Integrators who fit out machine shops and foundries need a six-axis industrial robot arm, on its own pedestal and with a two-finger gripper. It moves heavy forged and cast blanks from one conveyor to another, two shifts a day, work now done by hand. They buy on framework contracts and look after many scattered sites. The arm must therefore use standard tool faces, run from a fixed supply, come apart with ordinary tools, and go back on its pedestal after a repair without new teaching.

The hall is indoors, dry and dusty, at 5 to 40 °C. If air or power fails, the arm must neither drop the part nor sink. If the control fails, the three main axes must still stop at the ends of their travel. Cables and the air supply must travel with the arm.

It is a middle-priced product; 600 are wanted a year. The maker is a machine builder with turning, milling, grinding, sheet-metal, welding and paint shops. It buys forgings, castings, extrusions, pressings, mouldings, composites, gears, electronics and drives.

| Need | Target or limit |
|---|---|
| Payload, gripper included | 20 kg, centred 200 mm from the tool face |
| Part | up to 15 kg, gripped across 35 to 45 mm |
| Reach at the tool face | 1,889 mm |
| Swing about the upright axis | at least 270° |
| Conveyors | 700 to 1,000 mm high, 1,100 mm from that axis |
| Speed | main axes 100°/s, wrist axes 200°/s, or more |
| Repeatability | 0.1 mm |
| Shift after refitting on the pedestal | at most 0.5 mm at full reach |
| Supply | 220 V three-phase, 5.87 kVA; air at 6 bar |
| Floor area | at most 800 × 800 mm |
| Mass, complete | at most 550 kg |
| Tool face | ISO 9409-1-50-4-M6 |

## Design

## What 20 kg at full reach asks of each axis

The load's centre lies 165 + 200 = 365 mm from the wrist axis. At rest the payload alone asks:

- J5: 20 × 9.81 × 0.365 = 72 N m
- J3: 20 × 9.81 × 1.169 = 229 N m
- J2: 20 × 9.81 × 1.919 = 377 N m

The links add their own weight. The totals below are estimates. Each rating is the lesser of what motor and reducer give.

| Axis | Motor, ratio | At rest, N m | Rated / peak, N m | Speed, °/s |
|---|---|---|---|---|
| J1 | 2 kW, 96/22 × 36.75 = 160 | 0 | 980 / 2,450 | 110 |
| J2 | 3 kW, 121 | 1,059 | 1,225 / 3,000 | 140 |
| J3 | 1 kW, 121 | 406 | 412 / 1,029 | 134 |
| J4 | 400 W, 40/30 × 80 = 107 | 85 | 95 / 284 | 273 |
| J5 | 400 W, 36/30 × 100 = 120 | 85 | 87 / 204 | 240 |
| J6 | 400 W, 50 | 0, load on axis | 33 / 73 | 375 |

The motors reach these speeds: 3,000 rpm is 18,000°/s, or 112°/s at J1; 5,000 rpm gives 250°/s at J5.

## Where the joints stand

The shoulder is 170 mm out, the upper arm 750 long and the forearm 785. Reach is 170 + 750 + √(785² + 175²) + 165 = 1,889 mm. The forearm's axis passes 175 mm above the elbow, because the J4 drive tube and its pulley run over the elbow barrel, whose radius is 106 mm.

An 830 mm pedestal puts the shoulder 1,300 mm above the floor. To reach a 700 mm conveyor with the tool plumb, the upper arm leans about 45° and J3 goes 28° down, well inside their ranges.

| Choice | Taken | Alternative | Why it loses |
|---|---|---|---|
| J3 motor and reducer | on the elbow | at the shoulder, with a parallelogram | saves J2 15 × 9.81 × 0.75 = 110 N m, which it can carry; adds rods and bearings |
| J5 and J6 motors | in the fork | behind the elbow | relieves J3 by 19 N m, but needs two more tubes through J4's cable way |
| J1 cables | through a hollow reducer | outside loop | the loop would sweep round the base |
| Upper arm | on one side | forked | a second leg blocks the side where the J2 and J3 motors come out |
| Gripper | spring closes, air opens | air closes | a burst hose drops the part |

## Stiff reducers below, light ones in the forearm

J1 to J3 use cycloidal reducers, whose own angular-contact bearings carry the links. J4 to J6 use strain-wave units with crossed-roller bearings; the J4 unit weighs 3.1 kg. Belts let their motors lie beside the axes. A mitre pair turns J6's drive round the corner, so bending J5 also turns J6, and the controller must correct that.

Eight M8 screws join the wrist to the J5 unit. They hold 8 × 17,000 × 0.15 × 0.021 = 430 N m by friction, above the 204 N m peak. In the hard stop described below, the load alone puts 20 × (61 - 9.81) × 0.365 = 374 N m on J5, so J2's braking torque must be limited.

The gripper's two pads press with 500 N each. At a friction of 0.5 they hold 500 N, against 163 N for a 16.6 kg part. A hard stop asks more: J2's peak torque and the weight of arm and load can brake the stretched arm as it rises, with 380 J of motion and so 2 × 380 / 2.44² = 128 kg m², at (3,000 + 1,059) / 128 × 1.919 = 61 m/s² at the load. Less gravity, the part then pulls with about 850 N and can fly out. The actuator needs a stronger spring, sized for the hardest stop, that 6 bar still opens; it may weigh 1.6 kg more. Still to be worked out are the part's pull in that stop, with a blow on J2's end stops counted, and the spring, bore and body that it asks for.

## Castings for 600 arms a year

The links need cored cable ways, bearing seats and stop blocks in one piece. Welding would take many plates and much machining, and 600 sets hardly carry large dies, so they are sand cast. That asks for draft, 3 mm of stock on machined faces, and walls of about 8 mm in iron and 7 mm in aluminium. Iron serves up to the elbow; beyond it every kilogram loads J3.

| Pieces | Material | Process |
|---|---|---|
| Pedestal plates, gussets, column | mild steel S235 | plasma or laser cut, sawn, welded |
| Top plate | mild steel S235 | plasma cut, milled, drilled |
| Base | cast iron | sand cast, milled |
| Turret, upper arm | ductile iron | sand cast, milled |
| Elbow housing, neck, fork, wrist body | aluminium A356 | sand cast, milled |
| Hood, caps, covers | ABS | injection moulded |
| Lids, connector plate, stop cover, motor plates, plug bracket | S235, DC01 | laser cut, the bracket also bent |
| Tension blocks | S235 | sawn, drilled |
| Gaskets | NBR | die cut |
| Pinion, centre gear | 16MnCr5 | turned, hobbed, case-hardened, ground |
| Wrist shafts, tool flange | 42CrMo4 | turned |
| Sleeve, drive tube; pressure ring | C45 | turned; laser cut |
| Motor flanges, pulleys, cartridges, rings, guard tube, gripper adapter | 6061-T6 | turned |
| Fingers | 6061-T6 | laser cut, pocketed |
| Battery board | FR4 | etched |

At its 160 mm waist the upper arm is a box 80 mm deep with 8 mm walls. With its rounded edges and draft, J2's full 3,000 N m bends it at about 24 MPa.

The column is a 300 × 8 mm tube, chosen for stiffness: the payload's 410 N m tilts its top so little that the tool sinks about 0.02 mm. The top plate is machined by itself and bolted on, so the tall weldment needs no milling.

## Stopping a runaway arm

J1 to J3 each strike polyurethane buffers, 1.5° past the software limit, with a cast block behind each. The moving arm brings about 300, 480 and 150 J. With the rotors counted, the estimate is 430, 610 and 180 J. At half height the buffers take 350, 540 and 180 J, so J1's and J2's are squeezed further: about 17 and 21 mm, of 20 and 30 before the screw heads. If a failed control still drives J1, 2,450 × 0.017 / 0.141 = 295 J come on top: 725 J, against about 350 × (20 / 15)² = 622 J at the screw heads.

J1's buffer then pushes with about 2 × 430 / 0.017 = 51,000 N, 31 mm below the root of the turret's stop lug: 1,580 N m. A lug 37 mm thick would see about 290 MPa at its outer corners, and ductile iron yields at about 250. The lug is therefore 56 mm thick, which leaves about 120 MPa, or 160 where the root's fillet raises it by a third.

The J3 blow, about 22 kN, or 24 with the rotor counted, makes an estimated 110 to 120 MPa in the elbow casting, which yields at 165 in the T6 state.

## Thirteen lines through the joints

Six power cables, six encoder cables and the air hose rise through a 49 mm sleeve in J1, with a thin earth lead beside them. Nine go on past J2 and J3 in 36 mm conduits with swivels on the joint axes. Four cables and the hose pass J4 in a guard tube of 27 mm bore. They twist 180° over 544 mm, or 331° a metre, so cables rated for 360° a metre are bought.

Motors, brakes, encoders, reducers, belts, bearings, seals, connectors and the gripper actuator are bought too.

## Building and repairing it

1. Weld the pedestal, bed the top plate in epoxy and bolt it.
2. Join turret and J1 reducer, fix them to the base from below, and bolt the base down.
3. Fit the J1 motor, J2 drive and upper arm, then the elbow, built at the bench.
4. Fit the neck, then the wrist, also built at the bench.
5. Draw in the harness, grease the joints and close the covers.

The J2 and J3 motors come out under their covers with the arm in place, but it must be propped first, since their brakes come out too. A forgotten prop lets the arm fall, so a yellow label on the back of both motors, between the ways to their screws, asks for it, to bear 1,059 N m at J2 and 406 at J3. A spare motor comes with its label on. A lock bolt can be forgotten too, so the danger stays open: a guard that frees the motor screws only once the prop is in must still be designed. The covers go back on fresh liquid gasket. The J1 buffers are changed through a window in the base. Two dowels place the base, one in a hole and one in a slot. Their play turns it by (0.02 + 0.04) / 2 / 404 = 0.07 mrad each way.

## Check against the brief

| Target | Verdict |
|---|---|
| 20 kg payload | not shown: at rest J3 and J5 have about 2 % to spare on estimated weights, so the links must be weighed; the full duty is to be tested |
| Part | not yet met: held at rest, 16.6 kg with 30 to 50 mm between pads, but not in a hard stop |
| Reach | met: 1,889 mm |
| Swing | met: 302°; the thicker stop lug, at the buffers' radius of 141 mm, takes (56 - 37) / 141 rad = 8° |
| Conveyors | met: from 1,000 down to 700 mm, J2 leans 26 to 45° and J3 goes about 28° down |
| Speed | met: 110 and 240°/s at the slowest axes |
| Repeatability | to be tested |
| Refitting | met: 0.28 mm from end to end of the play at nominal sizes, about 0.4 at the tolerance limits; a new motor is zeroed with a 6 mm key or pin, whose play is still to be worked out |
| Supply | to be tested: the motors' ratings add up to 7.2 kW, so the duty must keep them from working fully together |
| Floor area | met: 700 × 700 mm |
| Mass | met by estimate: 474 kg; to be weighed |
| Tool face | met: four M6 on a 50 mm circle, 63 mm rim, 31.5 mm recess; its 6 mm locating pin is loose, in a 6 H7 hole; pressed in, it would stand 7 mm proud, and each tool would need a hole for it |
| Holding without air or power | not yet met: the brakes' ratings must be checked against 1,059 / 121 = 8.8 N m at J2 and 3.4 at J3, and the spring can lose the part in a hard stop; to be tested with the stronger spring |
| Stopping at the ends of travel | not yet met: J1 needs a longer buffer, or a limit switch that cuts its drive; J2 and J3 are to be worked out likewise, and J2's lug and bar for 2 × 610 / 0.021 = 58,000 N; then to be tested |
| Dusty hall | to be tested: the shoulder cover, elbow cap, arm caps and rear cover go on with liquid gasket, as the hood does; on bare rims they would let dust in to motors and cables |
| Two shifts a day, 5 to 40 °C | not shown: the lives of reducers, belts and cables, and the motors' heat under the covers, are to be worked out |
| Ordinary tools | hex keys and spanners, but pressed bearings need a press; the buyer must say whether sites have one |
| Lines travel with the arm | as far as the fork; the gripper's free hose is to be worked out for J6's full turn each way |
| Price class | not costed |

The thin margins at J3 and J5 come from keeping the wrist motors forward and the reducers small. If the weighed arm asks more, it needs larger reducers. A heavier or longer tool needs a lower payload.

The model that follows doesn't yet have the stronger spring, J1's longer buffer or limit switch, or the guard over the motor screws. Their lack holds up the release, because a part that flies out, or an arm that overruns its stops or falls, could hurt people.

design.py (build123d, millimetres) builds the pieces and their assembly, and ends with product, the parts list, where each made piece names the folder of its shop programs. Part 1 of 5:

FILE: design.py
"""Six-axis industrial robot arm, 20 kg payload and 1,889 mm reach, on its pedestal, with a two-finger gripper.

Each link is drawn in its own frame with the arm pointing to -x. "Near" is -y, the side of the motor covers; "far" is +y, the side of the upper arm.
"""

import math
from collections import namedtuple
from functools import cache

from build123d import *


# ---- Skeleton and pose
PEDESTAL_H = 830
SHOULDER_X, SHOULDER_Z = -170, 470
ARM_L, ELBOW_RISE, FOREARM_L, FLANGE_L = 750, 175, 785, 165
ARM_LEAN, FOREARM_DIP = 26, 25

# ---- Shop sizes
STOCK, DRAFT, LEAD_IN = 3, 1.5, 0.6
IRON_WALL, ALU_WALL, COVER_WALL = 8, 7, 2.5
PLAY, WIDE_PLAY = 0.03, 0.1  # comes off a spigot that is pushed in by hand: ground or small ones, and turned ones over 60
PRESS = 0.02  # comes off the seats of bearings and pins
SLIDE, FLOAT = 0.02, 1  # a floating bearing's seat is so much wider and deeper than its outer ring
PITCH = {3: 0.5, 4: 0.7, 5: 0.8, 6: 1, 8: 1.25, 10: 1.5, 12: 1.75, 14: 1.5, 16: 2}
PORT_THREAD = 14  # M14 x 1.5 fine, for grease and air fittings with the taper thread of DIN 158
TAP_DRILL = {3: 2.5, 4: 3.3, 5: 4.2, 6: 5, 8: 6.8, 10: 8.5, 12: 10.2, 14: 12.5, 16: 14}
CLEAR = {3: 3.4, 4: 4.5, 5: 5.5, 6: 6.6, 8: 9, 10: 11, 12: 13.5, 16: 17.5}
HEAD = {3: 5.5, 4: 7, 5: 8.5, 6: 10, 8: 13, 10: 16, 12: 18, 16: 24}
HEX_KEY = {3: 2.5, 4: 3, 5: 4, 6: 5, 8: 6, 10: 8, 12: 10, 16: 14}
DRILL_POINT, JIG_POINT = 140, 118
CORD, GROOVE = 2, (1.6, 2.8)  # O-rings, and the depth and width of their grooves
KEYS = {12: (4, 2.5, 1.8), 14: (5, 3, 2.3), 22: (6, 3.5, 2.8), 45: (4, 2.5, 1.8)}  # DIN 6885, by shaft: width, depth in the shaft, depth in the hub; the thin 45 tube takes a small key
ZERO_KEY, ZERO_DEPTH, ZERO_L = 6, 3, 20  # a 6 mm key or pin goes through both links of a joint only at its zero
CLOCKING_ROOM = 0.5  # a pin that clocks a piece on a spigot stands in a radial slot, with so much room inward and outward

# ---- Servo motors: z = 0 on the flange, shaft along +z
Servo = namedtuple("Servo", "side corner flange pilot pilot_h circle screw shaft shaft_l stator brake encoder encoder_d plug")
BIG_SERVO = Servo(130, 165, 12, 110, 5, 145, 8, 22, 45, 136, 35, 25, 70, 20)  # 3 kW: J2
J1_SERVO, J3_SERVO = BIG_SERVO._replace(stator=108), BIG_SERVO._replace(stator=80)  # 2 kW and 1 kW
SMALL_SERVO = Servo(60, 80, 7, 50, 3, 70, 5, 14, 30, 68, 28, 19, 34, 12)  # 400 W: J4, J5, J6

# ---- Cycloidal reducers: z = 0 at the input end, output face at z = length
Cycloid = namedtuple("Cycloid", "ratio length spigot flange z0 z1 case_l circle bolts screw carrier out_circle out_bolts out_screw sun hollow port")
RV1 = Cycloid(36.75, 72, 210, 250, 17, 37, 61, 232, 10, 10, 180, 150, 9, 12, 70, 58, 46)
RV2 = Cycloid(121, 80, 186, 221, 16, 40, 69, 204, 12, 10, 160, 130, 12, 10, 22, 30, 24)
RV3 = Cycloid(121, 65, 160, 190, 12, 32, 54, 175, 8, 8, 135, 104, 9, 10, 18, 30, 24)
OUT_PILOT, INPUT_HUB = 4, 36

# ---- Strain-wave reducers: z = 0 on the mounting face, output face at z = length
Wave = namedtuple("Wave", "ratio length flange flange_t body circle bolts screw output out_circle out_bolts out_screw")
SW4 = Wave(80, 50, 112, 14, 112, 100, 8, 5, 142, 130, 12, 5)
SW5 = Wave(100, 35, 107, 10, 86, 96, 8, 5, 66, 42, 8, 8)  # 8 M8 at 17 kN hold 430 N m by friction; the motor gives 319 at most
SW6 = Wave(50, 38, 93, 9, 72, 82, 6, 5, 54, 43, 8, 4)
SW4_SHAFT, SW4_BORE, SW4_STUB = 42, 36, 30

# ---- Ranges and end stops: polyurethane buffers, struck face on, with a cast block behind each
J1_RANGE, J2_RANGE, J3_RANGE, OVERRUN = (-151, 151), (-140, 65), (-75, 110), 1.5
Stop = namedtuple("Stop", "r level width length height screws", defaults=([(0, 0)],))  # the buffer's middle, from the axis and along it, its sizes and its screws
J1_STOP = Stop(141, 170, 28, 60, 30, [(0, 12), (0, -12)])  # squeezed to half its height it takes 350 J; the loaded arm brings 300
J2_STOP = Stop(151, 148, 30, 60, 40)  # 540 J, for 380 and 100 of fall
J3_STOP = Stop(135, 136, 20, 40, 30)  # 180 J, for 100 and 50 of fall
BUFFER_FLOOR, BUFFER_SCREW, STOP_DRAFT = 4, 6, 1.1
J1_BUFFER_ANGLE = 17.5  # to each side of the turret's front; it makes the lug between the buffers 56 thick, so that an unbraked blow doesn't yield it
J1_LUG_END, J1_LUG_FILLET, STOP_FILLET = J1_STOP.level - J1_STOP.length / 2 - 2, 12, 6
J2_LUG_ANGLE, J3_LUG_ANGLE = 70, 118  # from the upper arm's upright to a buffer that touches its lug
J3_BLOCK_EDGE = [(-17, 0, 12), (26, 0, 8)]  # the corners at one end of the J3 block, outward and back from the buffer's seat
J3_SHELF_EDGE, J3_SHELF_Y = [(-62, -52), (54, -36, 30)], 109  # its shelf ties it to barrel and box: the 22 kN blow makes 110 MPa at most, and A356-T6 yields at 165
J2_FLANK_AT = 150  # backward, the arm's flank meets its buffer this far up

# ---- Pedestal
FLOOR_SIDE, FLOOR_T, ANCHOR_PITCH, ANCHOR_D = 700, 20, 600, 32
TOP_SIDE, TOP_T, TOP_SEAT, TOP_HOLE = 490, 20, 19, 160
HEAD_SIDE, HEAD_T = 450, 12  # welded on; the top plate is machined by itself and bolted to it
COLUMN_SIDE, COLUMN_WALL, COLUMN_R = 300, 8, 20
COLUMN_H = PEDESTAL_H - FLOOR_T - HEAD_T - TOP_SEAT
GUSSET_T, GUSSET_FOOT, GUSSET_HEAD = 12, 285, 155

# ---- Base
FOOT_SIDE, FOOT_CORNER, FOOT_T, FOOT_PITCH = 380, 60, 26, 280
FOOT_DOWEL_D, DOWEL_PLAY, DOWEL_DEPTH = 12, 0.02, 14
DOWEL_SLOT = (16, FOOT_DOWEL_D + 2 * DOWEL_PLAY, 5.5)  # one dowel places the base; the other clocks it, in a slot that points at the first
DRUM_R, DRUM_H = 175, 205
BOX_X, BOX_W, BOX_H = 275, 170, 160
DECK_UNDER, DECK_T, DECK_Z = 104, 24, 150
WELL_R = 164  # at the drum's rim; the J1 buffers and their lug run 6 clear of the cast wall
STOP_WINDOW, STOP_WINDOW_Z, STOP_COVER_W, STOP_COVER_H, STOP_COVER_T = (90, 50, 11), 168, 116, 62, 2  # the J1 buffers are seen and changed through it
GREASE_Z, GREASE_ANGLE = 116, 252
AIR_X, AIR_Z = 246, 100
EARTH_R, LUG_T, LUG_L, LUG_BARREL, WASHER_T = 72, 1, 17, 5, 0.6
WINDOW_W, WINDOW_H, WINDOW_Z = 120, 98, 82
PANEL_W, PANEL_H, PANEL_T, SOCKET_PITCH = 150, 128, 4, 52
BATTERY_LID_W, BATTERY_LID_H, BATTERY_LID_X, BATTERY_LID_Z = 140, 74, 232, 163
HATCH_W, HATCH_H, GASKET_T, GASKET_FITTED = 100, 54, 2, 1.6
BOARD_W, BOARD_H, BOARD_T, SPACER_H = 90, 44, 1.6, 10
LEAD_D, CLIP_W, CLIP_T, CLIP_BORE, CLIP_REACH = 1.5, 6, 1, 3, 7  # the battery's leads and their clip
SLEEVE_D, SLEEVE_BORE, SLEEVE_L, SLEEVE_RIM, SLEEVE_RIM_T = 55, 49, 130, 66, 4
J1_ZERO_R, J1_ZERO_ANGLE = 178, 122

# ---- Turret
DISC_R, DISC_Z, DISC_T = 210, 212, 24
TURRET_FACE = DECK_Z + RV1.length - RV1.z0
TOWER_Y, TOWER_R, TOWER_CORNER, BAY_Y = 108, 205, 45, 140
BAY_RIB_X, BAY_RIB_W, BAY_RIB_H = 32, 12, 4
BARREL_R, BARREL_NEAR, BARREL_TAPER, JOINT_FACE = 129, -116, 3.5, 112
TAIL, TAIL_R = (64, -138), 56  # the teardrop's small end, from the shoulder
RIM_X, RIM_Z, RIM_SLOPE = -36, 495, 39
GEAR_MODULE, PINION_TEETH, WHEEL_TEETH, WHEEL_T, PINION_T, WHEEL_BORE, WHEEL_Z, BACKLASH = 2, 22, 96, 14, 18, 68, 228, 0.1
J1_MOTOR_X, J1_MOTOR_Z = GEAR_MODULE * (PINION_TEETH + WHEEL_TEETH) / 2, 272
GEAR_ROOM_D, GEAR_ROOM_Z, GEAR_ROOF, GEAR_TOP = 202, 224, 249, 279
GALLERY_D, GALLERY_H, DRAIN_RIB_W = 79, 10, 22  # J1's grease rises through reducer, spur mesh and bearing to a gallery under the seal, and leaves through a rib
J2_SEAT, J3_SEAT, FLANGE_WALL, FLANGE_GAP = 55, 68, 14, 4
J2_DRAIN, J3_DRAIN, PLUG = 120, 90, 10  # grease outlets: two angles and the plugs' thread
OUTLET_Z, TURRET_TIE_Z = 326, 287

# ---- Cable ways
J1_POWER_D, J2_POWER_D, POWER_D, SIGNAL_D, HOSE_D, EARTH_D = 11, 12, 8, 6, 6, 3
LINES_R, EARTH_PLACE, FOREARM_LINES_R = 11, (5.5, 225), 6.5  # the cables lie in a ring round the hose
BASE_BUNDLE, ARM_BUNDLE, FOREARM_BUNDLE = 43, 2 * LINES_R + POWER_D, 2 * FOREARM_LINES_R + POWER_D
CONDUIT_D, CONDUIT_BORE, CONDUIT_BEND, LOOP_Y = 42.5, 36, 65, 330  # corrugated conduit NW 36
SWIVEL_THREAD, SWIVEL_PITCH, SWIVEL_STUB, SWIVEL_FLATS, SWIVEL_BODY_L, SWIVEL_L, SWIVEL_GRIP, SWIVEL_NUT_T = 50, 1.5, 11, 60, 12, 36, 20, 7
GLAND_D, GLAND_BORE, GLAND_L, GLAND_T, GLAND_LIP, INSERT_L, INSERT_SQUEEZE = 52, 36, 36, 4, 2, 14, 0.4

# ---- Upper arm
ARM_FACE, ARM_IN, ARM_PARTING, ARM_OUT = 114, 128, 156, 208
HUB_R, TOP_HUB_R, FLANK_R = 132, 108, 1700
HUB_FLOOR, CAP_SEAT, CAP_R, CAP_OPENING = 170, 206, 88, 150
CHANNEL_W, CHANNEL_FLOOR, CHANNEL_AT = 36, 166, 102  # the cables' way over each hub

# ---- Elbow housing
ELBOW_R, ELBOW_NEAR_R, ELBOW_NEAR = 106, 92, -102
ELBOW_BARREL_WALL = 7.5  # the barrel's wall at the parting: thinner than at the J3 seat, through which it is fed
ELBOW_FRONT, ELBOW_REAR, ELBOW_BOTTOM, ELBOW_TOP, ELBOW_Y, WEB_Y, NOSE_R = -172, 88, 126, 290, 92, 76, 86
LID_W, LID_H, LID_T, LID_X, LID_Z = 120, 110, 2, 2, 293
BULKHEAD_T, INLET_X, INLET_Z, LEAD_WAY = 10, 56, 235, (56, 200)
LEAD_TIE_X, LEAD_TIE_Y, LEAD_TIE_Z, LEAD_SLOPE = 20, 59, 213, 45  # the tie that keeps the J4 motor's leads off the drive tube and the belt
BRACKET_X, BRACKET_T, BRACKET_W, BRACKET_L, BRACKET_Z = 35, 3, 40, 60, (144, 279)
CLAMP_X, UNION_D, UNION_L, PLUG_ARC, PLUG_BACK, PLUG_FRONT = 53, 12, 34, 27, 27, 37
POWER_SHELL, SIGNAL_SHELL = 15, 12  # power and encoder plugs differ in size, and J5's from J6's in their coding
RING_D, RING_T, RING_CUP, RING_SEAT, RING_FLOOR = 168, 12, 124, -152, 10
TUBE_D, TUBE_BORE, TUBE_START, TUBE_END, TUBE_SOCKET = 45, 36, -140, 30, 54
GUARD_D, GUARD_BORE, GUARD_JOURNAL, GUARD_SEAT, GUARD_PRESS = 32, 27, 30, 20, 0.05
DOG_SCREW, DOG_D, DOG_L, DOG_Z = 5, 3.5, 2.5, -131  # ISO 4028

# ---- Forearm
NECK_X, NECK_R, NECK_THIN, COLLAR_R, COLLAR_T, COLLAR_SPIGOT, FLUTE_Z = -186, 83, 40, 55, 12, 78, 26
FORK_END, FORK_Y, GAP_Y, CROTCH_X = 262, 68, 50, 80
FORK_R, FORK_REAR_R, FORK_L = 64, 60, 198
NECK_L = FOREARM_L + NECK_X - FORK_END
HOSE_X = 234
NECK_TIE_Z = 305

# ---- Belts, HTD 5M
BELT_PITCH, BELT_W, BELT_T, PITCH_LINE, GROOVE_W, GROOVE_DEPTH = 5, 10, 1.7, 0.57, 3.2, 2.2
MOTOR_TEETH, J4_TEETH, J5_TEETH = 30, 40, 36
J4_BELT, J5_BELT, J6_BELT = 315, 550, 400
PULLEY_W, PULLEY_RIM, BELT_PLANE = 12, 2, 22  # the belt's middle, from the motor's flange
PLATE_T, PLATE_EAR, PLATE_SPAN, PLATE_SLOT = 5, 32, 92, 3
BLOCK_L, BLOCK_W, BLOCK_H, BLOCK_GAP = 10, 30, 10, 5

# ---- Wrist
WRIST_R, WRIST_Y, WRIST_FLAT, WRIST_NOSE_R, WRIST_END, NOSE_END = 58, 48, 91, 63, 103, 150
MITRE_MODULE, MITRE_TEETH, MITRE_BACK, MITRE_PIN, MITRE_NOSE = 1.5, 24, 34, 27, 13
CROSS_PILOT, CROSS_JOURNAL, CROSS_END = 56, 75, 71
PRESSURE_RING_D, PRESSURE_RING_BORE, PRESSURE_RING_T = CROSS_PILOT - 0.5, 22, 2
NOSE_PILOT, NOSE_SEAT, NOSE_TOP, SW6_SPIGOT = 42, 78, 84, 64
SHAFT_D, SHAFT_COLLAR, WAVE_HUB, WAVE_END = 12, 16, 97, 119
WAVE_DRAW = 0.5  # the nose shaft ends so far inside the wave generator's hub, which its end screw clamps to the collar
SHAFT_SEAL, SEAL_BOSS, WRIST_PLUG, J5_ZERO_R = (SHAFT_COLLAR, 30, 7), (40, 8), 6, 63
BEARINGS = {"6001": (12, 28, 8), "6706": (30, 37, 4), "6713": (65, 80, 7), "6809": (45, 58, 7), "6815": (75, 95, 10)}
TOOL_D, TOOL_CIRCLE, TOOL_RECESS, TOOL_PIN = 63, 50, 31.5, 6  # ISO 9409-1-50-4-M6
TOOL_T = FLANGE_L - WRIST_END - SW6.length

# ---- Gripper
ADAPTER_R, ADAPTER_END_R, ADAPTER_L, ADAPTER_SKIRT = 56, 47, 45, 12
GRIPPER_W, GRIPPER_T, GRIPPER_L, JAW_L, JAW_Y, JAW_STROKE = 80, 68, 120, 40, 28, 10
GRIPPER_CORNER, SIDE_PORT_X, SIDE_PORT_Z = 18, 15, 12
FINGER_W, FINGER_L, FINGER_T, FINGER_TIP = 76, 98, 8, 12
PAD_Y, PAD_SCREWS = 53, [(12, 0), (-12, 0)]
PAD_W, PAD_L, PAD_R, PAD_T, PAD_PLATE_T, PAD_SUNK = 50, 30, 6, 2, 5, 4  # rubber vulcanised on a plate that is screwed into a pocket
LOAD_CENTRE = 200  # of the 20 kg, from the flange: the gripper, and a 16.6 kg part between its pads


# ================================================================ Features

UP, DOWN, NEAR, FAR, FRONT, REAR = (0, 0, 1), (0, 0, -1), (0, -1, 0), (0, 1, 0), (-1, 0, 0), (1, 0, 0)
ON_FLOOR = (Align.CENTER, Align.CENTER, Align.MIN)
HANGING = (Align.CENTER, Align.CENTER, Align.MAX)

# A machined feature on a face. kind: "face" (clears depth above it), "pocket", "seat" (a bore with a lead-in), "drill", "ream", "tap" (blind) or "tap through".
# size: a diameter, or (width, height, corner radius). spigot: the diameter that facing leaves standing. angle: of the drill's point.
Cut = namedtuple("Cut", "kind face size depth points spigot angle", defaults=([(0, 0)], 0, DRILL_POINT))


def facing(normal, x=0, y=0, z=0):
    """The plane through a point that looks along normal."""
    return Plane((x, y, z), FAR if normal[0] else REAR, normal)


def polar(r, angle):
    return r * math.cos(math.radians(angle)), r * math.sin(math.radians(angle))


def radial(r, angle, z, frame=Plane.XY):
    """The plane that touches a cylinder about the frame's normal, looking outward."""
    return Plane(frame.location * Plane((*polar(r, angle), z), UP, (*polar(1, angle), 0)).location)


def ring(circle, count, start=None):
    """A bolt circle; it straddles the x axis unless a start angle is given."""
    return [polar(circle / 2, (180 / count if start is None else start) + 360 * k / count) for k in range(count)]


def corners(w, h, x=0, y=0):
    return [(x + i * w / 2, y + j * h / 2) for i, j in ((1, 1), (-1, 1), (-1, -1), (1, -1))]


def carrier_bolts(rv, gap=270):
    """Three groups of bolts, one behind each of the carrier's posts."""
    n = rv.out_bolts // 3
    return [polar(rv.out_circle / 2, gap + 60 + 120 * g + 22 * (k - (n - 1) / 2)) for g in range(3) for k in range(n)]


def outline(*points):
    """A closed outline through corners (x, y), or (x, y, radius) where they are rounded."""
    with BuildSketch() as sketch:
        Polygon(*[p[:2] for p in points], align=None)
        for x, y, radius in (p for p in points if len(p) == 3):
            fillet(sketch.vertices().sort_by_distance((x, y, 0))[0], radius)
    return sketch.sketch.face()


def chamfered(profile):
    """The corners (r, z) of a turned profile; a third number is that corner's chamfer."""
    points = []
    for before, corner, after in zip(profile[-1:] + profile[:-1], profile, profile[1:] + profile[:1]):
        here = Vector(corner[:2])
        points += [here + (Vector(p[:2]) - here).normalized() * corner[2] for p in (before, after)] if len(corner) == 3 else [here]
    return [(p.X, p.Y) for p in points]


def spun(section, at=Plane.XY):
    """A section (r, z), revolved about the normal of a plane."""
    with BuildPart() as part:
        with BuildSketch(Plane(at.origin, at.x_dir, -at.y_dir)):
            add(section)
        revolve(axis=Axis(at.origin, at.z_dir))
    return part.part


def turned(profile, at=Plane.XY):
    return spun(outline(*chamfered(profile)), at)


def tube(bore, outside, z0, z1):
    return turned([(bore / 2, z0), (outside / 2, z0), (outside / 2, z1), (bore / 2, z1)])


def prism(section, at, height, taper=0, edge=0):
    """A section raised from a plane, with draft and a rounded top edge."""
    with BuildPart() as part:
        with BuildSketch():
            add(section)
        extrude(amount=height, taper=taper)
        if edge:
            fillet(part.faces().sort_by(Axis.Z)[-1].edges(), edge)
    return at.location * part.part


def parted(section, at, ahead, behind, taper=DRAFT, edge=0):
    """A section on a mould's parting plane, drafted to both sides."""
    with BuildPart() as part:
        add(prism(section, at, ahead, taper, edge))
        add(prism(section, at, behind, taper, edge).mirror(at))
    return part.part


def rounded(w, h, r, x=0, y=0):
    return outline(*[(*p, r) if r else p for p in corners(w, h, x, y)])


def round_face(r, x=0, y=0):
    return Face(Wire.make_circle(r, Plane((x, y, 0))))


def oval(r0, r1, centre):
    """Two circles, one on the origin, and the tangents between them."""
    way = math.degrees(math.atan2(centre[1], centre[0]))
    half = math.degrees(math.acos((r0 - r1) / math.hypot(*centre)))
    first = [Vector(polar(r0, way + a)) for a in (half, 180, -half)]
    second = [Vector(centre) + Vector(polar(r1, way + a)) for a in (-half, 0, half)]
    with BuildSketch() as sketch:
        with BuildLine():
            ThreePointArc(*first)
            Line(first[2], second[0])
            ThreePointArc(*second)
            Line(second[2], first[0])
        make_face()
    return sketch.sketch.face()


def blend(part, lump, radius):
    """Joins a lump to the part, with a fillet where they meet."""
    before = part.part
    add(lump)
    fillet(new_edges(before, lump, combined=part.part), radius)


def drilled_depth(cut):
    """How deep the drill's full diameter goes."""
    return cut.depth + {"tap": 3 * PITCH.get(cut.size, 0), "ream": 2}.get(cut.kind, 0)


def point_length(d, angle=DRILL_POINT):
    return d / 2 / math.tan(math.radians(angle / 2))


def cutter(cut):
    """What one cut takes away, about its own origin."""
    low, high = (0, cut.depth) if cut.kind == "face" else (-cut.depth, 0)
    if isinstance(cut.size, tuple):
        return prism(rounded(*cut.size), Plane.XY.offset(low), cut.depth)
    r = cut.size / 2
    if cut.spigot:
        s = cut.spigot / 2
        return turned([(s, 0), (r, 0), (r, high), (0, high), (0, OUT_PILOT), (s, OUT_PILOT, LEAD_IN)])
    if cut.kind == "seat":
        return turned([(0, low), (r, low), (r, -LEAD_IN), (r + LEAD_IN, 0), (0, 0)])
    if cut.kind in ("tap", "ream"):
        core, floor = TAP_DRILL[cut.size] if cut.kind == "tap" else round(cut.size - 0.2, 1), -drilled_depth(cut)
        return turned([(0, floor - point_length(core, cut.angle)), (core / 2, floor), (core / 2, low), (r, low), (r, 0), (0, 0)])
    if cut.kind == "drill":
        return turned([(0, low - point_length(cut.size, cut.angle)), (r, low), (r, 0), (0, 0)])
    return tube(0, cut.size, low, high)


def spots(cut, lift=0):
    """The place of each of a cut's holes, lifted off its face."""
    return [cut.face.location * Pos(x, y, lift) for x, y in cut.points]


def machine(cuts):
    """Takes the cuts out of the part that is being built."""
    screw_holes = []
    for cut in cuts.values():
        tool = cutter(cut)
        tools = [place * tool for place in spots(cut)]
        if cut.kind == "tap":
            screw_holes += tools
        else:
            add(tools, mode=Mode.SUBTRACT)
    if screw_holes:
        add(screw_holes, mode=Mode.SUBTRACT)


def zero_slot(face, r):
    """One link's half of the slot for the mastering key."""
    return Cut("pocket", face, (ZERO_L, ZERO_KEY, 2.5), ZERO_DEPTH, [(r, 0)])


def clocking_slot(face, pin, depth, points):
    """The slot for a pin on the face's x axis: it fits across, and leaves the centring to the spigot."""
    return Cut("pocket", face, (pin + 2 * CLOCKING_ROOM, pin + 2 * DOWEL_PLAY, pin / 2 - 0.2), depth, points)


def stop_face(stop, angle, way, frame=Plane.XY):
    """The face behind a buffer whose middle stands at this angle about the frame's normal; it looks anticlockwise (way 1) or clockwise."""
    ahead = Vector(polar(way, angle + 90))
    return Plane(frame.location * Plane(Vector(polar(stop.r, angle)) - ahead * stop.height / 2, polar(1, angle), ahead).location)


def behind(face, *points):
    """Corners in plan, each given as so far outward along a stop's face and so far behind it, with its radius if it is rounded."""
    return [(*tuple(face.from_local_coords((out, 0, -back)))[:2], *radius) for out, back, *radius in points]


def stop_block(stop, middle, half, *edge):
    """The plan of a block between two buffers that stand half degrees to each side of its middle; edge is one side's corners, from the inside out."""
    return outline(*behind(stop_face(stop, middle - half, -1), *edge), *behind(stop_face(stop, middle + half, 1), *edge[::-1]))


def drawn_far(plan, root, stop):
    """A block that rises from its root to the far end of its buffers, with draft."""
    return prism(plan, root, stop.level + stop.length / 2 - root.origin.Y, STOP_DRAFT).mirror(root)


def drawn_face(face, root, y):
    """A face of that block's plan, where the draft has taken it at y."""
    return Plane(root.location * face.location * Rot(STOP_DRAFT * face.y_dir.Z, 0, 0) * Pos(0, (root.origin.Y - y) * face.y_dir.Z))


def buffer_cuts(joint, stop, faces):
    return {f"{joint} buffer screw {k + 1}": Cut("tap", face, BUFFER_SCREW, 14, stop.screws, angle=JIG_POINT) for k, face in enumerate(faces)}


def pitch_r(teeth):
    return teeth * BELT_PITCH / math.tau


def belt_centres(length, teeth):
    """From the motor's pulley to the driven one, for a belt of stock length."""
    free = length - (MOTOR_TEETH + teeth) * BELT_PITCH / 2
    return (free + math.sqrt(free**2 - 8 * (pitch_r(teeth) - pitch_r(MOTOR_TEETH)) ** 2)) / 4


J4_CENTRES, J5_CENTRES, J6_CENTRES = belt_centres(J4_BELT, J4_TEETH), belt_centres(J5_BELT, J5_TEETH), belt_centres(J6_BELT, MOTOR_TEETH)
J2_OUTPUT, J3_OUTPUT = (seat + FLANGE_WALL + FLANGE_GAP + rv.length for seat, rv in ((J2_SEAT, RV2), (J3_SEAT, RV3)))
RIM = Plane(Pos(RIM_X, 0, RIM_Z) * Rot(0, RIM_SLOPE, 0))  # the turret's sloping back

# Screw patterns that two pieces share
FOOT_BOLTS, FOOT_DOWELS, HEAD_BOLTS = corners(FOOT_PITCH, FOOT_PITCH), [(-172, 100), (172, -112)], corners(400, 200) + corners(200, 400)
EYE_BOLTS, HOLDER_X, HOLDER_Y = corners(250, 270), -26, -7
HOLDER_PEGS = [(HOLDER_X + 2.75, HOLDER_Y + 6), (HOLDER_X + 49.25, HOLDER_Y - 6)]  # Keystone 2460 cell holder
PANEL_SCREWS = [(i * (PANEL_W / 2 - 7), j * (PANEL_H / 2 - 7)) for i in (-1, 0, 1) for j in (-1, 0, 1) if i or j]
BATTERY_LID_SCREWS, SOCKET_YS = corners(BATTERY_LID_W - 18, BATTERY_LID_H - 26), (-SOCKET_PITCH / 2, SOCKET_PITCH / 2)
SOCKET_SCREWS, BOARD_SCREWS = corners(103, 32), corners(80, 34)
HOOD_SCREWS = [(s, side * 101) for s in (30, 120, 210) for side in (1, -1)]
SHOULDER_SCREWS = [*(polar(109, a) for a in (1, 58, 115, 172, 229)), (TAIL[0] + 15, TAIL[1] - 33)]
CAP_SCREWS, ELBOW_CAP_SCREWS, GLAND_SCREWS = ring(2 * CAP_R - 12, 6, 0), ring(2 * CAP_R - 12, 8), ring(GLAND_D + 12, 2, 0)
REAR_COVER_Z, REAR_SCREWS = 210, corners(150, 90)
LID_SCREWS, STOP_COVER_SCREWS = corners(LID_W - 14, LID_H - 14), corners(STOP_COVER_W - 14, STOP_COVER_H - 14)
OVAL_SCREWS = [(x, side * z) for x, z in ((34, 52), (96, 51), (222, 43)) for side in (1, -1)]
PLATE_SCREWS, BLOCK_SCREWS = corners(16, 80), [(0, 10), (0, -10)]
BLOCK_X = -SMALL_SERVO.side / 2 - BLOCK_GAP - BLOCK_L / 2  # from the motor's axis
COLLAR_SCREWS, NOSE_SCREWS, RING_SCREWS = ring(94, 6), ring(110, 4), ring(155, 8)
COLLAR_DOWEL, NOSE_DOWEL, RING_DOWEL = ring(94, 1, 0), ring(110, 1, 0), ring(155, 1)
BRACKET_SCREWS = [(40, BRACKET_Z[0] + 6), (40, BRACKET_Z[1] - 6)]
CROSS_SCREWS, CARTRIDGE_SCREWS, WHEEL_SCREWS, J5_OUTPUT_SCREWS = ring(66, 4), ring(52, 4), ring(80, 6), ring(SW5.out_circle, SW5.out_bolts)
GRIPPER_SCREWS, FINGER_SCREWS = corners(64, 40), [(12, 20), (-12, 20)]
SADDLE_FOOT, SADDLE_T, SADDLE_AT = 5.5, 1.5, {"J2": 46, "J3": 50}


def saddle_screws(bore):
    return [(side * (bore / 2 + SADDLE_FOOT), 0) for side in (1, -1)]


# ================================================================ Castings: each is its outside, less its cored room, less its cuts

BASE_SADDLE_AT = Plane((118, 0, DECK_UNDER - 3), FAR, DOWN)
GREASE_PORT, AIR_INLET = radial(DRUM_R, GREASE_ANGLE, GREASE_Z), facing(NEAR, AIR_X, -BOX_W / 2 - 1, AIR_Z)
HATCH, STOP_HATCH = Plane((BATTERY_LID_X, 0, BATTERY_LID_Z), NEAR, UP), facing(FAR, 0, DRUM_R, STOP_WINDOW_Z)
BASE_EARTH = Plane((*polar(EARTH_R, GREASE_ANGLE - 120), DECK_UNDER + 2), (*polar(-1, GREASE_ANGLE - 120), 0), DOWN)
DOWEL_SLOT_AT = Plane(FOOT_DOWELS[1], Vector(FOOT_DOWELS[1]) - Vector(FOOT_DOWELS[0]), DOWN)
BASE_CUTS = {
    "foot": Cut("face", facing(DOWN), (FOOT_SIDE / 2 + BOX_X + 20, FOOT_SIDE + 10, 60), 2 * STOCK + 1, [((BOX_X - FOOT_SIDE / 2) / 2, 0)]),
    "deck underside": Cut("face", facing(DOWN, z=DECK_UNDER + 2), 176, 4),
    "carrier bolts": Cut("drill", facing(DOWN, z=DECK_UNDER + 2), CLEAR[RV1.out_screw], 52, carrier_bolts(RV1, -GREASE_ANGLE)),
    "saddle pad": Cut("face", BASE_SADDLE_AT, (80, 34, 12), STOCK + 1),
    "saddle screws": Cut("tap", BASE_SADDLE_AT, 4, 9, saddle_screws(BASE_BUNDLE)),
    "foot bolts": Cut("drill", facing(DOWN), CLEAR[16], FOOT_T + 1, FOOT_BOLTS),
    "dowel hole": Cut("ream", facing(DOWN, *FOOT_DOWELS[0]), FOOT_DOWEL_D + DOWEL_PLAY, DOWEL_DEPTH),
    "dowel slot": Cut("pocket", DOWEL_SLOT_AT, DOWEL_SLOT, DOWEL_DEPTH),
    "deck": Cut("face", facing(UP, z=DECK_Z + OUT_PILOT), RV1.carrier + 30, STOCK + 1),
    "carrier seat": Cut("seat", facing(UP, z=DECK_Z + OUT_PILOT), RV1.carrier, OUT_PILOT),
    "sleeve seat": Cut("seat", facing(UP, z=DECK_Z), SLEEVE_RIM, SLEEVE_RIM_T),
    "bolt seats": Cut("face", facing(UP, z=FOOT_T - 2), 28, 4, FOOT_BOLTS),
    "grease riser": Cut("drill", facing(UP, z=DECK_Z), 8, DECK_Z - GREASE_Z, [polar(RV1.port, GREASE_ANGLE)]),
    "zero hole": Cut("ream", facing(UP, z=DRUM_H - 4), ZERO_KEY, 12, [polar(J1_ZERO_R, J1_ZERO_ANGLE)]),
    "hatch face": Cut("face", HATCH, (BATTERY_LID_W + 14, BATTERY_LID_H + 10, 11), STOCK + 1),
    "hatch": Cut("pocket", HATCH, (HATCH_W, HATCH_H, 11), 15),
    "battery lid screws": Cut("tap", HATCH, 4, 6, BATTERY_LID_SCREWS),
    "panel face": Cut("face", facing(REAR, BOX_X, 0, WINDOW_Z), (BOX_W + 30, BOX_H + 34, 26), STOCK + 1),
    "panel screws": Cut("tap", facing(REAR, BOX_X, 0, WINDOW_Z), 4, 8, PANEL_SCREWS),
    "stop cover face": Cut("face", STOP_HATCH, (STOP_COVER_W + 34, STOP_COVER_H + 14, 11), 2 * STOCK),
    "stop window": Cut("pocket", STOP_HATCH, STOP_WINDOW, 22),
    "stop cover screws": Cut("tap", STOP_HATCH, 4, 10, STOP_COVER_SCREWS),
    "earth screw": Cut("tap", BASE_EARTH, 5, 10),
    "air inlet": Cut("tap through", AIR_INLET, PORT_THREAD, 14),
    "grease way": Cut("drill", GREASE_PORT, TAP_DRILL[PORT_THREAD], DRUM_R - RV1.port, angle=JIG_POINT),
    "grease thread": Cut("tap through", GREASE_PORT, PORT_THREAD, 18),
}


@cache
def base_outside():
    floor = Plane.XY.offset(-STOCK)
    a, b = FOOT_SIDE / 2, FOOT_SIDE / 2 - FOOT_CORNER
    with BuildPart() as part:
        add(prism(round_face(DRUM_R), floor, DRUM_H + STOCK, 1.2, 3))
        blend(part, prism(rounded(190, BOX_W + 6, 12, BOX_X + STOCK + 7 - 95), floor, BOX_H + STOCK, 1.2, 8), 5)  # connector box
        split(bisect_by=facing(FRONT, BOX_X + STOCK))
        add(prism(rounded(44, 112, 8, 166), Plane.XY.offset(BOX_H - 5), DRUM_H - BOX_H + 3, 2, 3))  # pad behind the J1 stop
        add(prism(rounded(BATTERY_LID_W + 2, BATTERY_LID_H + 2, 5), HATCH.offset(-6), 6 + STOCK, 3))
        add(prism(rounded(STOP_COVER_W + 14, 40, 6, 0, DRUM_R - 13), Plane.XY.offset(FOOT_T - 4), DRUM_H - FOOT_T + 3, 1.2, 3))  # pad of the stop cover
        blend(part, prism(outline(*[(x, y, 15) for x, y in ((a, b), (b, a), (-b, a), (-a, b), (-a, -b), (-b, -a), (b, -a), (a, -b))]), floor, FOOT_T + STOCK, 2, 4), 4)
        add(prism(round_face(14, *polar(J1_ZERO_R - 2, J1_ZERO_ANGLE)), Plane.XY.offset(FOOT_T - 4), DRUM_H - FOOT_T, 1.2))  # boss of the zero hole
        deck, boss = DECK_UNDER + DECK_T, DECK_Z + OUT_PILOT + STOCK
        add(spun(outline((0, boss), (96, boss), (98, deck, 6), (WELL_R - 2, deck, 6), (WELL_R, DRUM_H + 1), (0, DRUM_H + 1))), mode=Mode.SUBTRACT)
        stop = stop_block(J1_STOP, 0, 180 - J1_RANGE[1] - OVERRUN - J1_BUFFER_ANGLE, (1 - J1_STOP.width / 2, 0), (WELL_R - J1_STOP.r - 4, 0, STOP_FILLET), (WELL_R - J1_STOP.r + 3, -18), (WELL_R - J1_STOP.r + 10, -18))
        add(prism(stop, Plane.XY.offset(deck - 1), DRUM_H - deck, STOP_DRAFT))  # J1 stop
    return part.part


@cache
def base_room():
    with BuildPart() as part:
        add(prism(round_face(DRUM_R - IRON_WALL), Plane.XY.offset(-STOCK), DECK_UNDER + STOCK, 1.2, 8))
        add(prism(rounded(BOX_W - 22, 92, 8, 0, 55), facing(REAR, 130), 70))
        add(prism(rounded(BOX_W - 20, BOX_H - 16, 8, 0, BOX_H / 2), facing(REAR, 180), BOX_X - 194, 0, 5))
        add(prism(rounded(WINDOW_W, WINDOW_H, 10, 0, WINDOW_Z), facing(REAR, BOX_X - 20), 40))
        add(turned([(0, 90), (42, 90), (27, DECK_UNDER + 20), (27, DECK_Z + 12), (0, DECK_Z + 12)]))
        add(prism(rounded(72, 22, 6), BASE_SADDLE_AT.offset(-5), 5 + STOCK), mode=Mode.SUBTRACT)
    return part.part


def make_base():
    with BuildPart() as part:
        add(base_outside())
        add(base_room(), mode=Mode.SUBTRACT)
        machine(BASE_CUTS)
    return part.part


def shoulder(normal, y):
    return facing(normal, SHOULDER_X, y, SHOULDER_Z)


def flank_centre():
    """The centre of the upper arm's hollow rear flank."""
    a, b = FLANK_R + HUB_R, FLANK_R + TOP_HUB_R
    z = (a**2 - b**2 + ARM_L**2) / (2 * ARM_L)
    return Vector(math.sqrt(a**2 - z**2), z)


def flank_stop_face():
    """The face behind the buffer that the flank meets, seen from the near side about J2."""
    ahead = Vector(polar(-1, math.degrees(math.asin((flank_centre().Y - J2_FLANK_AT) / FLANK_R))))
    return Plane(Rot(0, 0, -J2_RANGE[1] - OVERRUN) * Plane(flank_centre() + ahead * (FLANK_R - J2_STOP.height), ahead.cross(Vector(UP)), ahead).location)


J1_STOP_FACES = [stop_face(J1_STOP, 180 + way * J1_BUFFER_ANGLE, way, Plane.XY.offset(J1_STOP.level)) for way in (-1, 1)]
J2_FORWARD, J2_BACKWARD = stop_face(J2_STOP, 90 + J2_LUG_ANGLE - J2_RANGE[0] + OVERRUN, -1), flank_stop_face()
J2_BAR_ROOT = shoulder(NEAR, TOWER_Y - 2)
J2_STOP_FACES = [drawn_face(J2_FORWARD, J2_BAR_ROOT, J2_STOP.level), Plane(drawn_face(J2_BACKWARD, J2_BAR_ROOT, ARM_PARTING + 2).location * Rot(0, 0, 90))]
GALLERY_Z = GEAR_ROOF + BEARINGS["6713"][2] + FLOAT
OUTLET, J1_DRAIN = facing(FAR, 0, TOWER_Y - 2, OUTLET_Z), facing(FAR, 0, TOWER_Y, GALLERY_Z + GALLERY_H / 2)
SLEEVE_SEAL, SLEEVE_SEAL_AT = (SLEEVE_D, 72, 8), facing(DOWN, z=GALLERY_Z + GALLERY_H)
J1_PILOT_DEPTH = BIG_SERVO.pilot_h + GROOVE[0]  # an O-ring lies under the motor's pilot
TURRET_CUTS = {
    "J1 face": Cut("face", facing(DOWN, z=TURRET_FACE), RV1.flange + 4, 7),
    "J1 seat": Cut("seat", facing(DOWN, z=TURRET_FACE), RV1.spigot, GEAR_ROOM_Z - TURRET_FACE),
    "gear room": Cut("pocket", facing(DOWN, z=GEAR_ROOM_Z), GEAR_ROOM_D, GEAR_ROOF - GEAR_ROOM_Z),
    "bearing seat": Cut("seat", facing(DOWN, z=GEAR_ROOF), BEARINGS["6713"][1] + SLIDE, BEARINGS["6713"][2] + FLOAT),
    "grease gallery": Cut("pocket", facing(DOWN, z=GALLERY_Z), GALLERY_D, GALLERY_H),
    "seal seat": Cut("seat", SLEEVE_SEAL_AT, *SLEEVE_SEAL[1:]),
    "J1 bolts": Cut("tap", facing(DOWN, z=TURRET_FACE), RV1.screw, 18, ring(RV1.circle, RV1.bolts)),
    "J1 zero hole": Cut("ream", facing(DOWN, z=DISC_Z), ZERO_KEY, DISC_T, [polar(J1_ZERO_R, -J1_ZERO_ANGLE)]),
    "lug end": Cut("face", facing(DOWN, -J1_STOP.r, 0, J1_LUG_END), 76, 7),
    **buffer_cuts("J1", J1_STOP, J1_STOP_FACES),
    "motor face": Cut("face", facing(UP, J1_MOTOR_X, 0, J1_MOTOR_Z), (136, 136, 20), STOCK + 1),
    "motor pilot": Cut("seat", facing(UP, J1_MOTOR_X, 0, J1_MOTOR_Z), BIG_SERVO.pilot, J1_PILOT_DEPTH),
    "pinion well": Cut("pocket", facing(UP, J1_MOTOR_X, 0, J1_MOTOR_Z - J1_PILOT_DEPTH), 52, 54 - J1_PILOT_DEPTH),
    "motor screws": Cut("tap", facing(UP, J1_MOTOR_X, 0, J1_MOTOR_Z), 8, 16, ring(BIG_SERVO.circle, 4)),
    "J2 face": Cut("face", shoulder(FAR, JOINT_FACE), 2 * BARREL_R + 6, STOCK + 1),
    "J2 seat": Cut("seat", shoulder(FAR, JOINT_FACE), RV2.flange + 1, JOINT_FACE - J2_SEAT),
    "J2 bolts": Cut("tap", shoulder(FAR, J2_SEAT), RV2.screw, 20, ring(RV2.circle, RV2.bolts)),
    "J2 zero slot": zero_slot(shoulder(FAR, JOINT_FACE), RV2.flange / 2 + 7),
    **buffer_cuts("J2", J2_STOP, J2_STOP_FACES),
    "outlet face": Cut("face", OUTLET, (GLAND_D + 28, GLAND_D + 2, GLAND_D / 2), STOCK),
    "outlet": Cut("pocket", OUTLET, GLAND_BORE, IRON_WALL + 1),
    "gland screws": Cut("tap through", OUTLET, 4, IRON_WALL, GLAND_SCREWS),
    "tie": Cut("tap through", facing(FAR, 0, TOWER_Y, TURRET_TIE_Z), 6, IRON_WALL + 1),
    "J1 drain": Cut("drill", J1_DRAIN, TAP_DRILL[PLUG], TOWER_Y - GALLERY_D / 2 + 1, angle=JIG_POINT),
    "J1 drain thread": Cut("tap through", J1_DRAIN, PLUG, 14),
    "J2 drain": Cut("drill", radial(BARREL_R, J2_DRAIN, FLANGE_WALL, shoulder(FAR, J2_SEAT)), PLUG + 2, 24, angle=JIG_POINT),
    "cover face": Cut("face", facing(NEAR, SHOULDER_X, BARREL_NEAR, SHOULDER_Z - 28), (270, 330, 60), STOCK + 1),
    "cover screws": Cut("tap", shoulder(NEAR, BARREL_NEAR), 4, 9, SHOULDER_SCREWS),
    "hood screws": Cut("tap", RIM, 4, 9, HOOD_SCREWS, angle=JIG_POINT),
    "eye bolt holes": Cut("tap through", facing(UP, z=DISC_Z + DISC_T), 10, DISC_T, EYE_BOLTS),
}


def tower_plan(half, radius, corner, front):
    """Flat sides, and a back that is round about J1."""
    with BuildSketch() as sketch:
        Circle(radius)
        Rectangle(2 * radius, 2 * half, align=(Align.MIN, Align.CENTER), mode=Mode.INTERSECT)
        fillet(sketch.vertices().filter_by(lambda v: v.X > 1 and abs(v.Y) > 1), corner)
        Rectangle(-front, 2 * half, align=(Align.MAX, Align.CENTER))
    return sketch.sketch.face()


def on_rim(along, above):
    point = RIM.from_local_coords((along, 0, above))
    return point.X, point.Z

@cache
def turret_outside():
    foot, top, middle = DISC_Z + DISC_T / 2, DISC_Z + DISC_T, facing(NEAR, y=2)
    with BuildPart() as disc:
        add(prism(rounded(500, DISC_T, 0, 0, foot), middle, 230, 1.1))
        Cylinder(DISC_R, 600, mode=Mode.INTERSECT)
        fillet(disc.edges().filter_by(lambda e: e.center().Y < -1), 4)
    with BuildPart() as bay:
        add(prism(rounded(150, DISC_T, 0, 40, foot), middle, 165, 1.1))
        blend(bay, prism(rounded(112, 252, 14, 40, top), facing(NEAR, y=4 - TOWER_Y), BAY_Y - TOWER_Y + 4, 2, 10).split(Plane.XY.offset(foot)), 7)
        add(prism(rounded(BAY_RIB_W, 124, 4, BAY_RIB_X, top + 54), facing(NEAR, y=8 - BAY_Y), 8 + BAY_RIB_H, 3, 3))
    with BuildPart() as part:
        add(prism(outline((-172, foot), (230, foot), on_rim(340, 6), on_rim(-70, 6), (-240, 400), (-150, 276, 50)), middle, TOWER_Y + 2, DRAFT))
        fillet(part.edges().filter_by(lambda e: e.center().Y < 1 - TOWER_Y and e.center().X < -140 and foot + 7 < e.center().Z < 390), 14)
        add(prism(tower_plan(TOWER_Y, TOWER_R, TOWER_CORNER, -300), Plane.XY, 600), mode=Mode.INTERSECT)
        split(bisect_by=RIM, keep=Keep.BOTTOM)
        blend(part, disc.part, 5)
        blend(part, prism(oval(BARREL_R, TAIL_R, TAIL), shoulder(NEAR, 2), STOCK - BARREL_NEAR + 2, BARREL_TAPER), 6)
        split(bisect_by=Plane.XZ)
        mirror(about=Plane.XZ)
        add(prism(oval(BARREL_R, TAIL_R, TAIL), shoulder(NEAR, JOINT_FACE + STOCK + 10), 10), mode=Mode.SUBTRACT)
        add(bay.part)
        # The bar behind both J2 buffers and its rib down to the disc, the boss under the disc, and the lug behind both J1 buffers
        bar = outline(*behind(J2_FORWARD, (-15, 0), (17, 0)), *behind(J2_BACKWARD, (-32, 22), (32, 22), (32, 0), (-32, 0)))
        head, = behind(J2_BACKWARD, (0, 12))
        for plan in (bar, Pos(*head) * oval(9, 9, (45, foot + 2 - SHOULDER_Z - head[1]))):
            add(drawn_far(plan, shoulder(NEAR, TOWER_Y - 2), J2_STOP))
        boss, inner, outer = TURRET_FACE - 6, J1_STOP.width / 2 - J1_STOP.r, -J1_STOP.width / 2 - J1_STOP.r
        add(parted(rounded(500, top - 6 - boss, 0, 0, (top - 6 + boss) / 2), Plane.XZ, 140, 140, 1.2) & prism(round_face(RV1.flange / 2 + 1), Plane.XY, 300))
        lug = outline((outer, foot), (outer, J1_LUG_END - STOCK), (inner - 1, J1_LUG_END - STOCK), (inner - 1, boss), (inner + 10, boss), (inner + 10, foot))
        seat = outline((0, DECK_UNDER), (40, DECK_UNDER), (40, DISC_Z + 1), (0, DISC_Z + 1, J1_LUG_FILLET))
        seats = [prism(seat, Plane((face.origin.X, face.origin.Y, 0), face.z_dir, face.z_dir.cross(Vector(UP))).offset(-40), 80) for face in J1_STOP_FACES]
        add(parted(lug, Plane.XZ, 42, 42, 1.2) - [tube(2 * WELL_R - 16, 400, 100, 230), *seats])  # its outer corners are rounded to clear the well
    return part.part


@cache
def turret_room():
    inside, floor = TOWER_Y - IRON_WALL, DISC_Z + DISC_T + 2
    with BuildPart() as part:
        add(prism(tower_plan(inside, TOWER_R - IRON_WALL, TOWER_CORNER - IRON_WALL, -160), Plane.XY.offset(floor), 300))
        add(prism(outline((-140, floor, 6), (220, floor), on_rim(330, -14), (*on_rim(12, -14), 3), (-42, 440, 60), (-85, 352, 20), (-150, 335, 6), (-140, 290, 30)), facing(NEAR, y=150), 300), mode=Mode.INTERSECT)
        add(prism(tower_plan(90, TOWER_R - IRON_WALL - 1, 30, RIM_X + 14), Plane.XY.offset(J1_MOTOR_Z), 300).split(RIM.offset(15), Keep.BOTTOM))
        add(prism(rounded(92, 108, 6, 40, floor + 58), facing(NEAR, y=2 - inside), BAY_Y - TOWER_Y + 2, 0, 4))
        add(spun(outline((0, 200), (113, 200), (113, GEAR_ROOF + IRON_WALL, 8), (47, GEAR_ROOF + IRON_WALL, 4), (46, GEAR_TOP, 3), (0, GEAR_TOP))), mode=Mode.SUBTRACT)  # gear case
        add(prism(rounded(DRAIN_RIB_W, DRAIN_RIB_W, 5), J1_DRAIN, GALLERY_D / 2 - TOWER_Y), mode=Mode.SUBTRACT)
        add(prism(rounded(180, 132, 16, J1_MOTOR_X + 14), Plane.XY.offset(200), J1_MOTOR_Z + STOCK - 200), mode=Mode.SUBTRACT)  # motor pad
        seat, gear_room = RV1.spigot / 2 - STOCK, GEAR_ROOM_D / 2 - STOCK
        add(turned([(0, 190), (seat, 190), (seat, GEAR_ROOM_Z - STOCK), (gear_room, GEAR_ROOM_Z - STOCK), (gear_room, GEAR_ROOF - STOCK), (31, GEAR_ROOF - STOCK), (31, GEAR_TOP + 1), (0, GEAR_TOP + 1)]))
        add(prism(oval(BARREL_R - 8, TAIL_R - 8, TAIL), shoulder(NEAR, J2_SEAT - 30), J2_SEAT - 30 + inside - 1, BARREL_TAPER - 1, 6))
        add(prism(rounded(34, 70, 6, -56, 405), facing(NEAR, y=J2_SEAT - 32), J2_SEAT - 36 + inside))  # way for the J2 motor's cables
        add(prism(oval(BARREL_R - 29, TAIL_R - 29, TAIL), shoulder(NEAR, 0), 10 - BARREL_NEAR))
        bore = (RV2.flange + 1) / 2 - STOCK
        add(turned([(0, 0), (85, 0), (85, J2_SEAT - 6), (91, J2_SEAT - 6), (92, J2_SEAT + STOCK), (bore, J2_SEAT + STOCK), (bore, JOINT_FACE + 10), (0, JOINT_FACE + 10)], shoulder(FAR, 0)))
    return part.part


def make_turret():
    with BuildPart() as part:
        add(turret_outside())
        add(turret_room(), mode=Mode.SUBTRACT)
        machine(TURRET_CUTS)
    return part.part


def hub_cuts(joint, rv, z, output, way, radius, stop, lugs):
    """One end of the upper arm; way is 1 where the beam leaves the hub upward."""
    bolts = carrier_bolts(rv, -90 * way)
    return {
        f"{joint} rim": Cut("face", facing(NEAR, 0, ARM_FACE, z), 2 * radius + 4, STOCK + 1),
        f"{joint} clamping holes": Cut("drill", facing(NEAR, 0, ARM_FACE, z), CLEAR[8], stop.length + 6, [behind(stop_face(stop, *lug), (0, 11))[0] for lug in lugs]),
        f"{joint} zero slot": zero_slot(facing(NEAR, 0, ARM_FACE, z), rv.flange / 2 + 7),
        f"{joint} pad": Cut("face", facing(NEAR, 0, output - OUT_PILOT, z), rv.carrier + 28, STOCK + 1),
        f"{joint} seat": Cut("seat", facing(NEAR, 0, output - OUT_PILOT, z), rv.carrier, OUT_PILOT),
        f"{joint} cap seat": Cut("face", facing(FAR, 0, CAP_SEAT, z), 2 * CAP_R + 2, STOCK),
        f"{joint} bolt face": Cut("face", facing(FAR, 0, HUB_FLOOR, z), rv.out_circle + 18, STOCK),
        f"{joint} bolts": Cut("drill", facing(FAR, 0, HUB_FLOOR, z), CLEAR[rv.out_screw], HUB_FLOOR - output + 1, bolts),
        f"{joint} grease plug": Cut("tap through", facing(FAR, 0, HUB_FLOOR, z), PLUG, HUB_FLOOR - output, [polar(rv.port, 120 - 90 * way)]),
        f"{joint} saddle screws": Cut("tap", facing(FAR, 0, HUB_FLOOR, z + way * SADDLE_AT[joint]), 4, 9, saddle_screws(ARM_BUNDLE)),
        f"{joint} cap screws": Cut("tap through", facing(FAR, 0, CAP_SEAT, z), 4, IRON_WALL, CAP_SCREWS),
        f"{joint} earth screw": Cut("tap", facing(FAR, -36, HUB_FLOOR, z), 5, 10, angle=JIG_POINT),
    }


J2_LUGS, J3_LUGS = [(90 + J2_LUG_ANGLE, 1)], [(90 - way * J3_LUG_ANGLE, way) for way in (1, -1)]
ARM_HUBS = ("J2", RV2, 0, J2_OUTPUT, 1, BARREL_R - 3, J2_STOP, J2_LUGS), ("J3", RV3, ARM_L, J3_OUTPUT, -1, ELBOW_R - 2, J3_STOP, J3_LUGS)
ARM_CUTS = hub_cuts(*ARM_HUBS[0]) | hub_cuts(*ARM_HUBS[1])


def arm_outline(inset=0):
    """Two hubs, joined by hollow flanks."""
    a, b = FLANK_R + HUB_R, FLANK_R + TOP_HUB_R
    centre, top = flank_centre(), Vector(0, ARM_L)
    flank = [centre * ((HUB_R - inset) / a), centre - (FLANK_R + inset, 0), top + (centre - top) * ((TOP_HUB_R - inset) / b)]
    other = [Vector(-p.X, p.Y) for p in reversed(flank)]
    with BuildSketch() as sketch:
        with BuildLine():
            ThreePointArc(*flank)
            ThreePointArc(flank[2], (0, ARM_L + TOP_HUB_R - inset), other[0])
            ThreePointArc(*other)
            ThreePointArc(other[2], (0, inset - HUB_R), flank[0])
        make_face()
    return sketch.sketch.face()


@cache
def arm_outside():
    parting = facing(NEAR, y=ARM_PARTING)
    boss = ARM_PARTING - ARM_FACE + STOCK
    with BuildPart() as part:
        add(prism(arm_outline(), parting, ARM_PARTING - ARM_IN, 2, 14))
        add(prism(arm_outline(), parting, ARM_OUT - ARM_PARTING, 2, 15).mirror(parting))
        for _, rv, z, output, _, radius, stop, lugs in ARM_HUBS:
            hub = facing(NEAR, 0, ARM_PARTING, z)
            blend(part, prism(round_face(radius), hub, boss, DRAFT), 4)
            for angle, way in lugs:  # stop lugs
                root = radius - 7 - stop.r
                lug = behind(stop_face(stop, angle, way), (root, 0), (stop.width / 2, 0), (stop.width / 2, 16), (root - 10, 48))
                near = ARM_PARTING - stop.level + stop.length / 2
                add(parted(outline(*lug[::-way]), hub, near, max(stop.length - near, 2), STOP_DRAFT))
            well, pad = rv.flange / 2 + 1.5, ARM_PARTING - output + OUT_PILOT + STOCK
            add(spun(outline((0, pad), (rv.carrier / 2 + 8, pad), (rv.carrier / 2 + 11, pad - 8, 3), (well - 0.5, pad - 8, 4), (well + 1, boss + 1), (0, boss + 1)), hub), mode=Mode.SUBTRACT)
    return part.part


@cache
def arm_room():
    with BuildPart() as part:
        add(parted(arm_outline(IRON_WALL), facing(NEAR, y=ARM_PARTING), ARM_PARTING - ARM_IN - IRON_WALL, ARM_OUT - ARM_PARTING - IRON_WALL, 2, 7))
        add(parted(rounded(40, 90, 8, 102, J2_FLANK_AT - 5), facing(NEAR, y=ARM_PARTING), 30, 50), mode=Mode.SUBTRACT)  # a thicker flank where it meets the buffer
        for z, radius, way in ((0, HUB_R, 1), (ARM_L, TOP_HUB_R, -1)):
            add(spun(outline((0, 100), (radius - 1, 100), (radius - 1, HUB_FLOOR + 2, 6), (0, HUB_FLOOR + 2)), facing(FAR, z=z)), mode=Mode.SUBTRACT)
            add(prism(round_face(CAP_OPENING / 2), facing(FAR, 0, HUB_FLOOR + 10, z), ARM_OUT - HUB_FLOOR))
            add(prism(rounded(CHANNEL_W, 90, 6), facing(FAR, 0, CHANNEL_FLOOR, z + way * CHANNEL_AT), 12))
    return part.part


def make_upper_arm():
    with BuildPart() as part:
        add(arm_outside())
        add(arm_room(), mode=Mode.SUBTRACT)
        machine(ARM_CUTS)
    return part.part


J4_MOTOR_Z = ELBOW_RISE + J4_CENTRES
J4_MOTOR = Plane((0, 0, J4_MOTOR_Z), UP, REAR)
INLET, ELBOW_EARTH = Plane((INLET_X, ELBOW_Y, INLET_Z), UP, FAR), facing(REAR, 0, 42, ELBOW_RISE)
J3_BLOCK = 90 + sum(J3_RANGE) / 2, J3_LUG_ANGLE - (J3_RANGE[1] - J3_RANGE[0]) / 2 - OVERRUN  # its middle, and from there to each buffer
J3_BLOCK_ROOT = facing(NEAR, y=WEB_Y - 4)
J3_STOP_FACES = [drawn_face(stop_face(J3_STOP, J3_BLOCK[0] + way * J3_BLOCK[1], way), J3_BLOCK_ROOT, J3_STOP.level) for way in (-1, 1)]
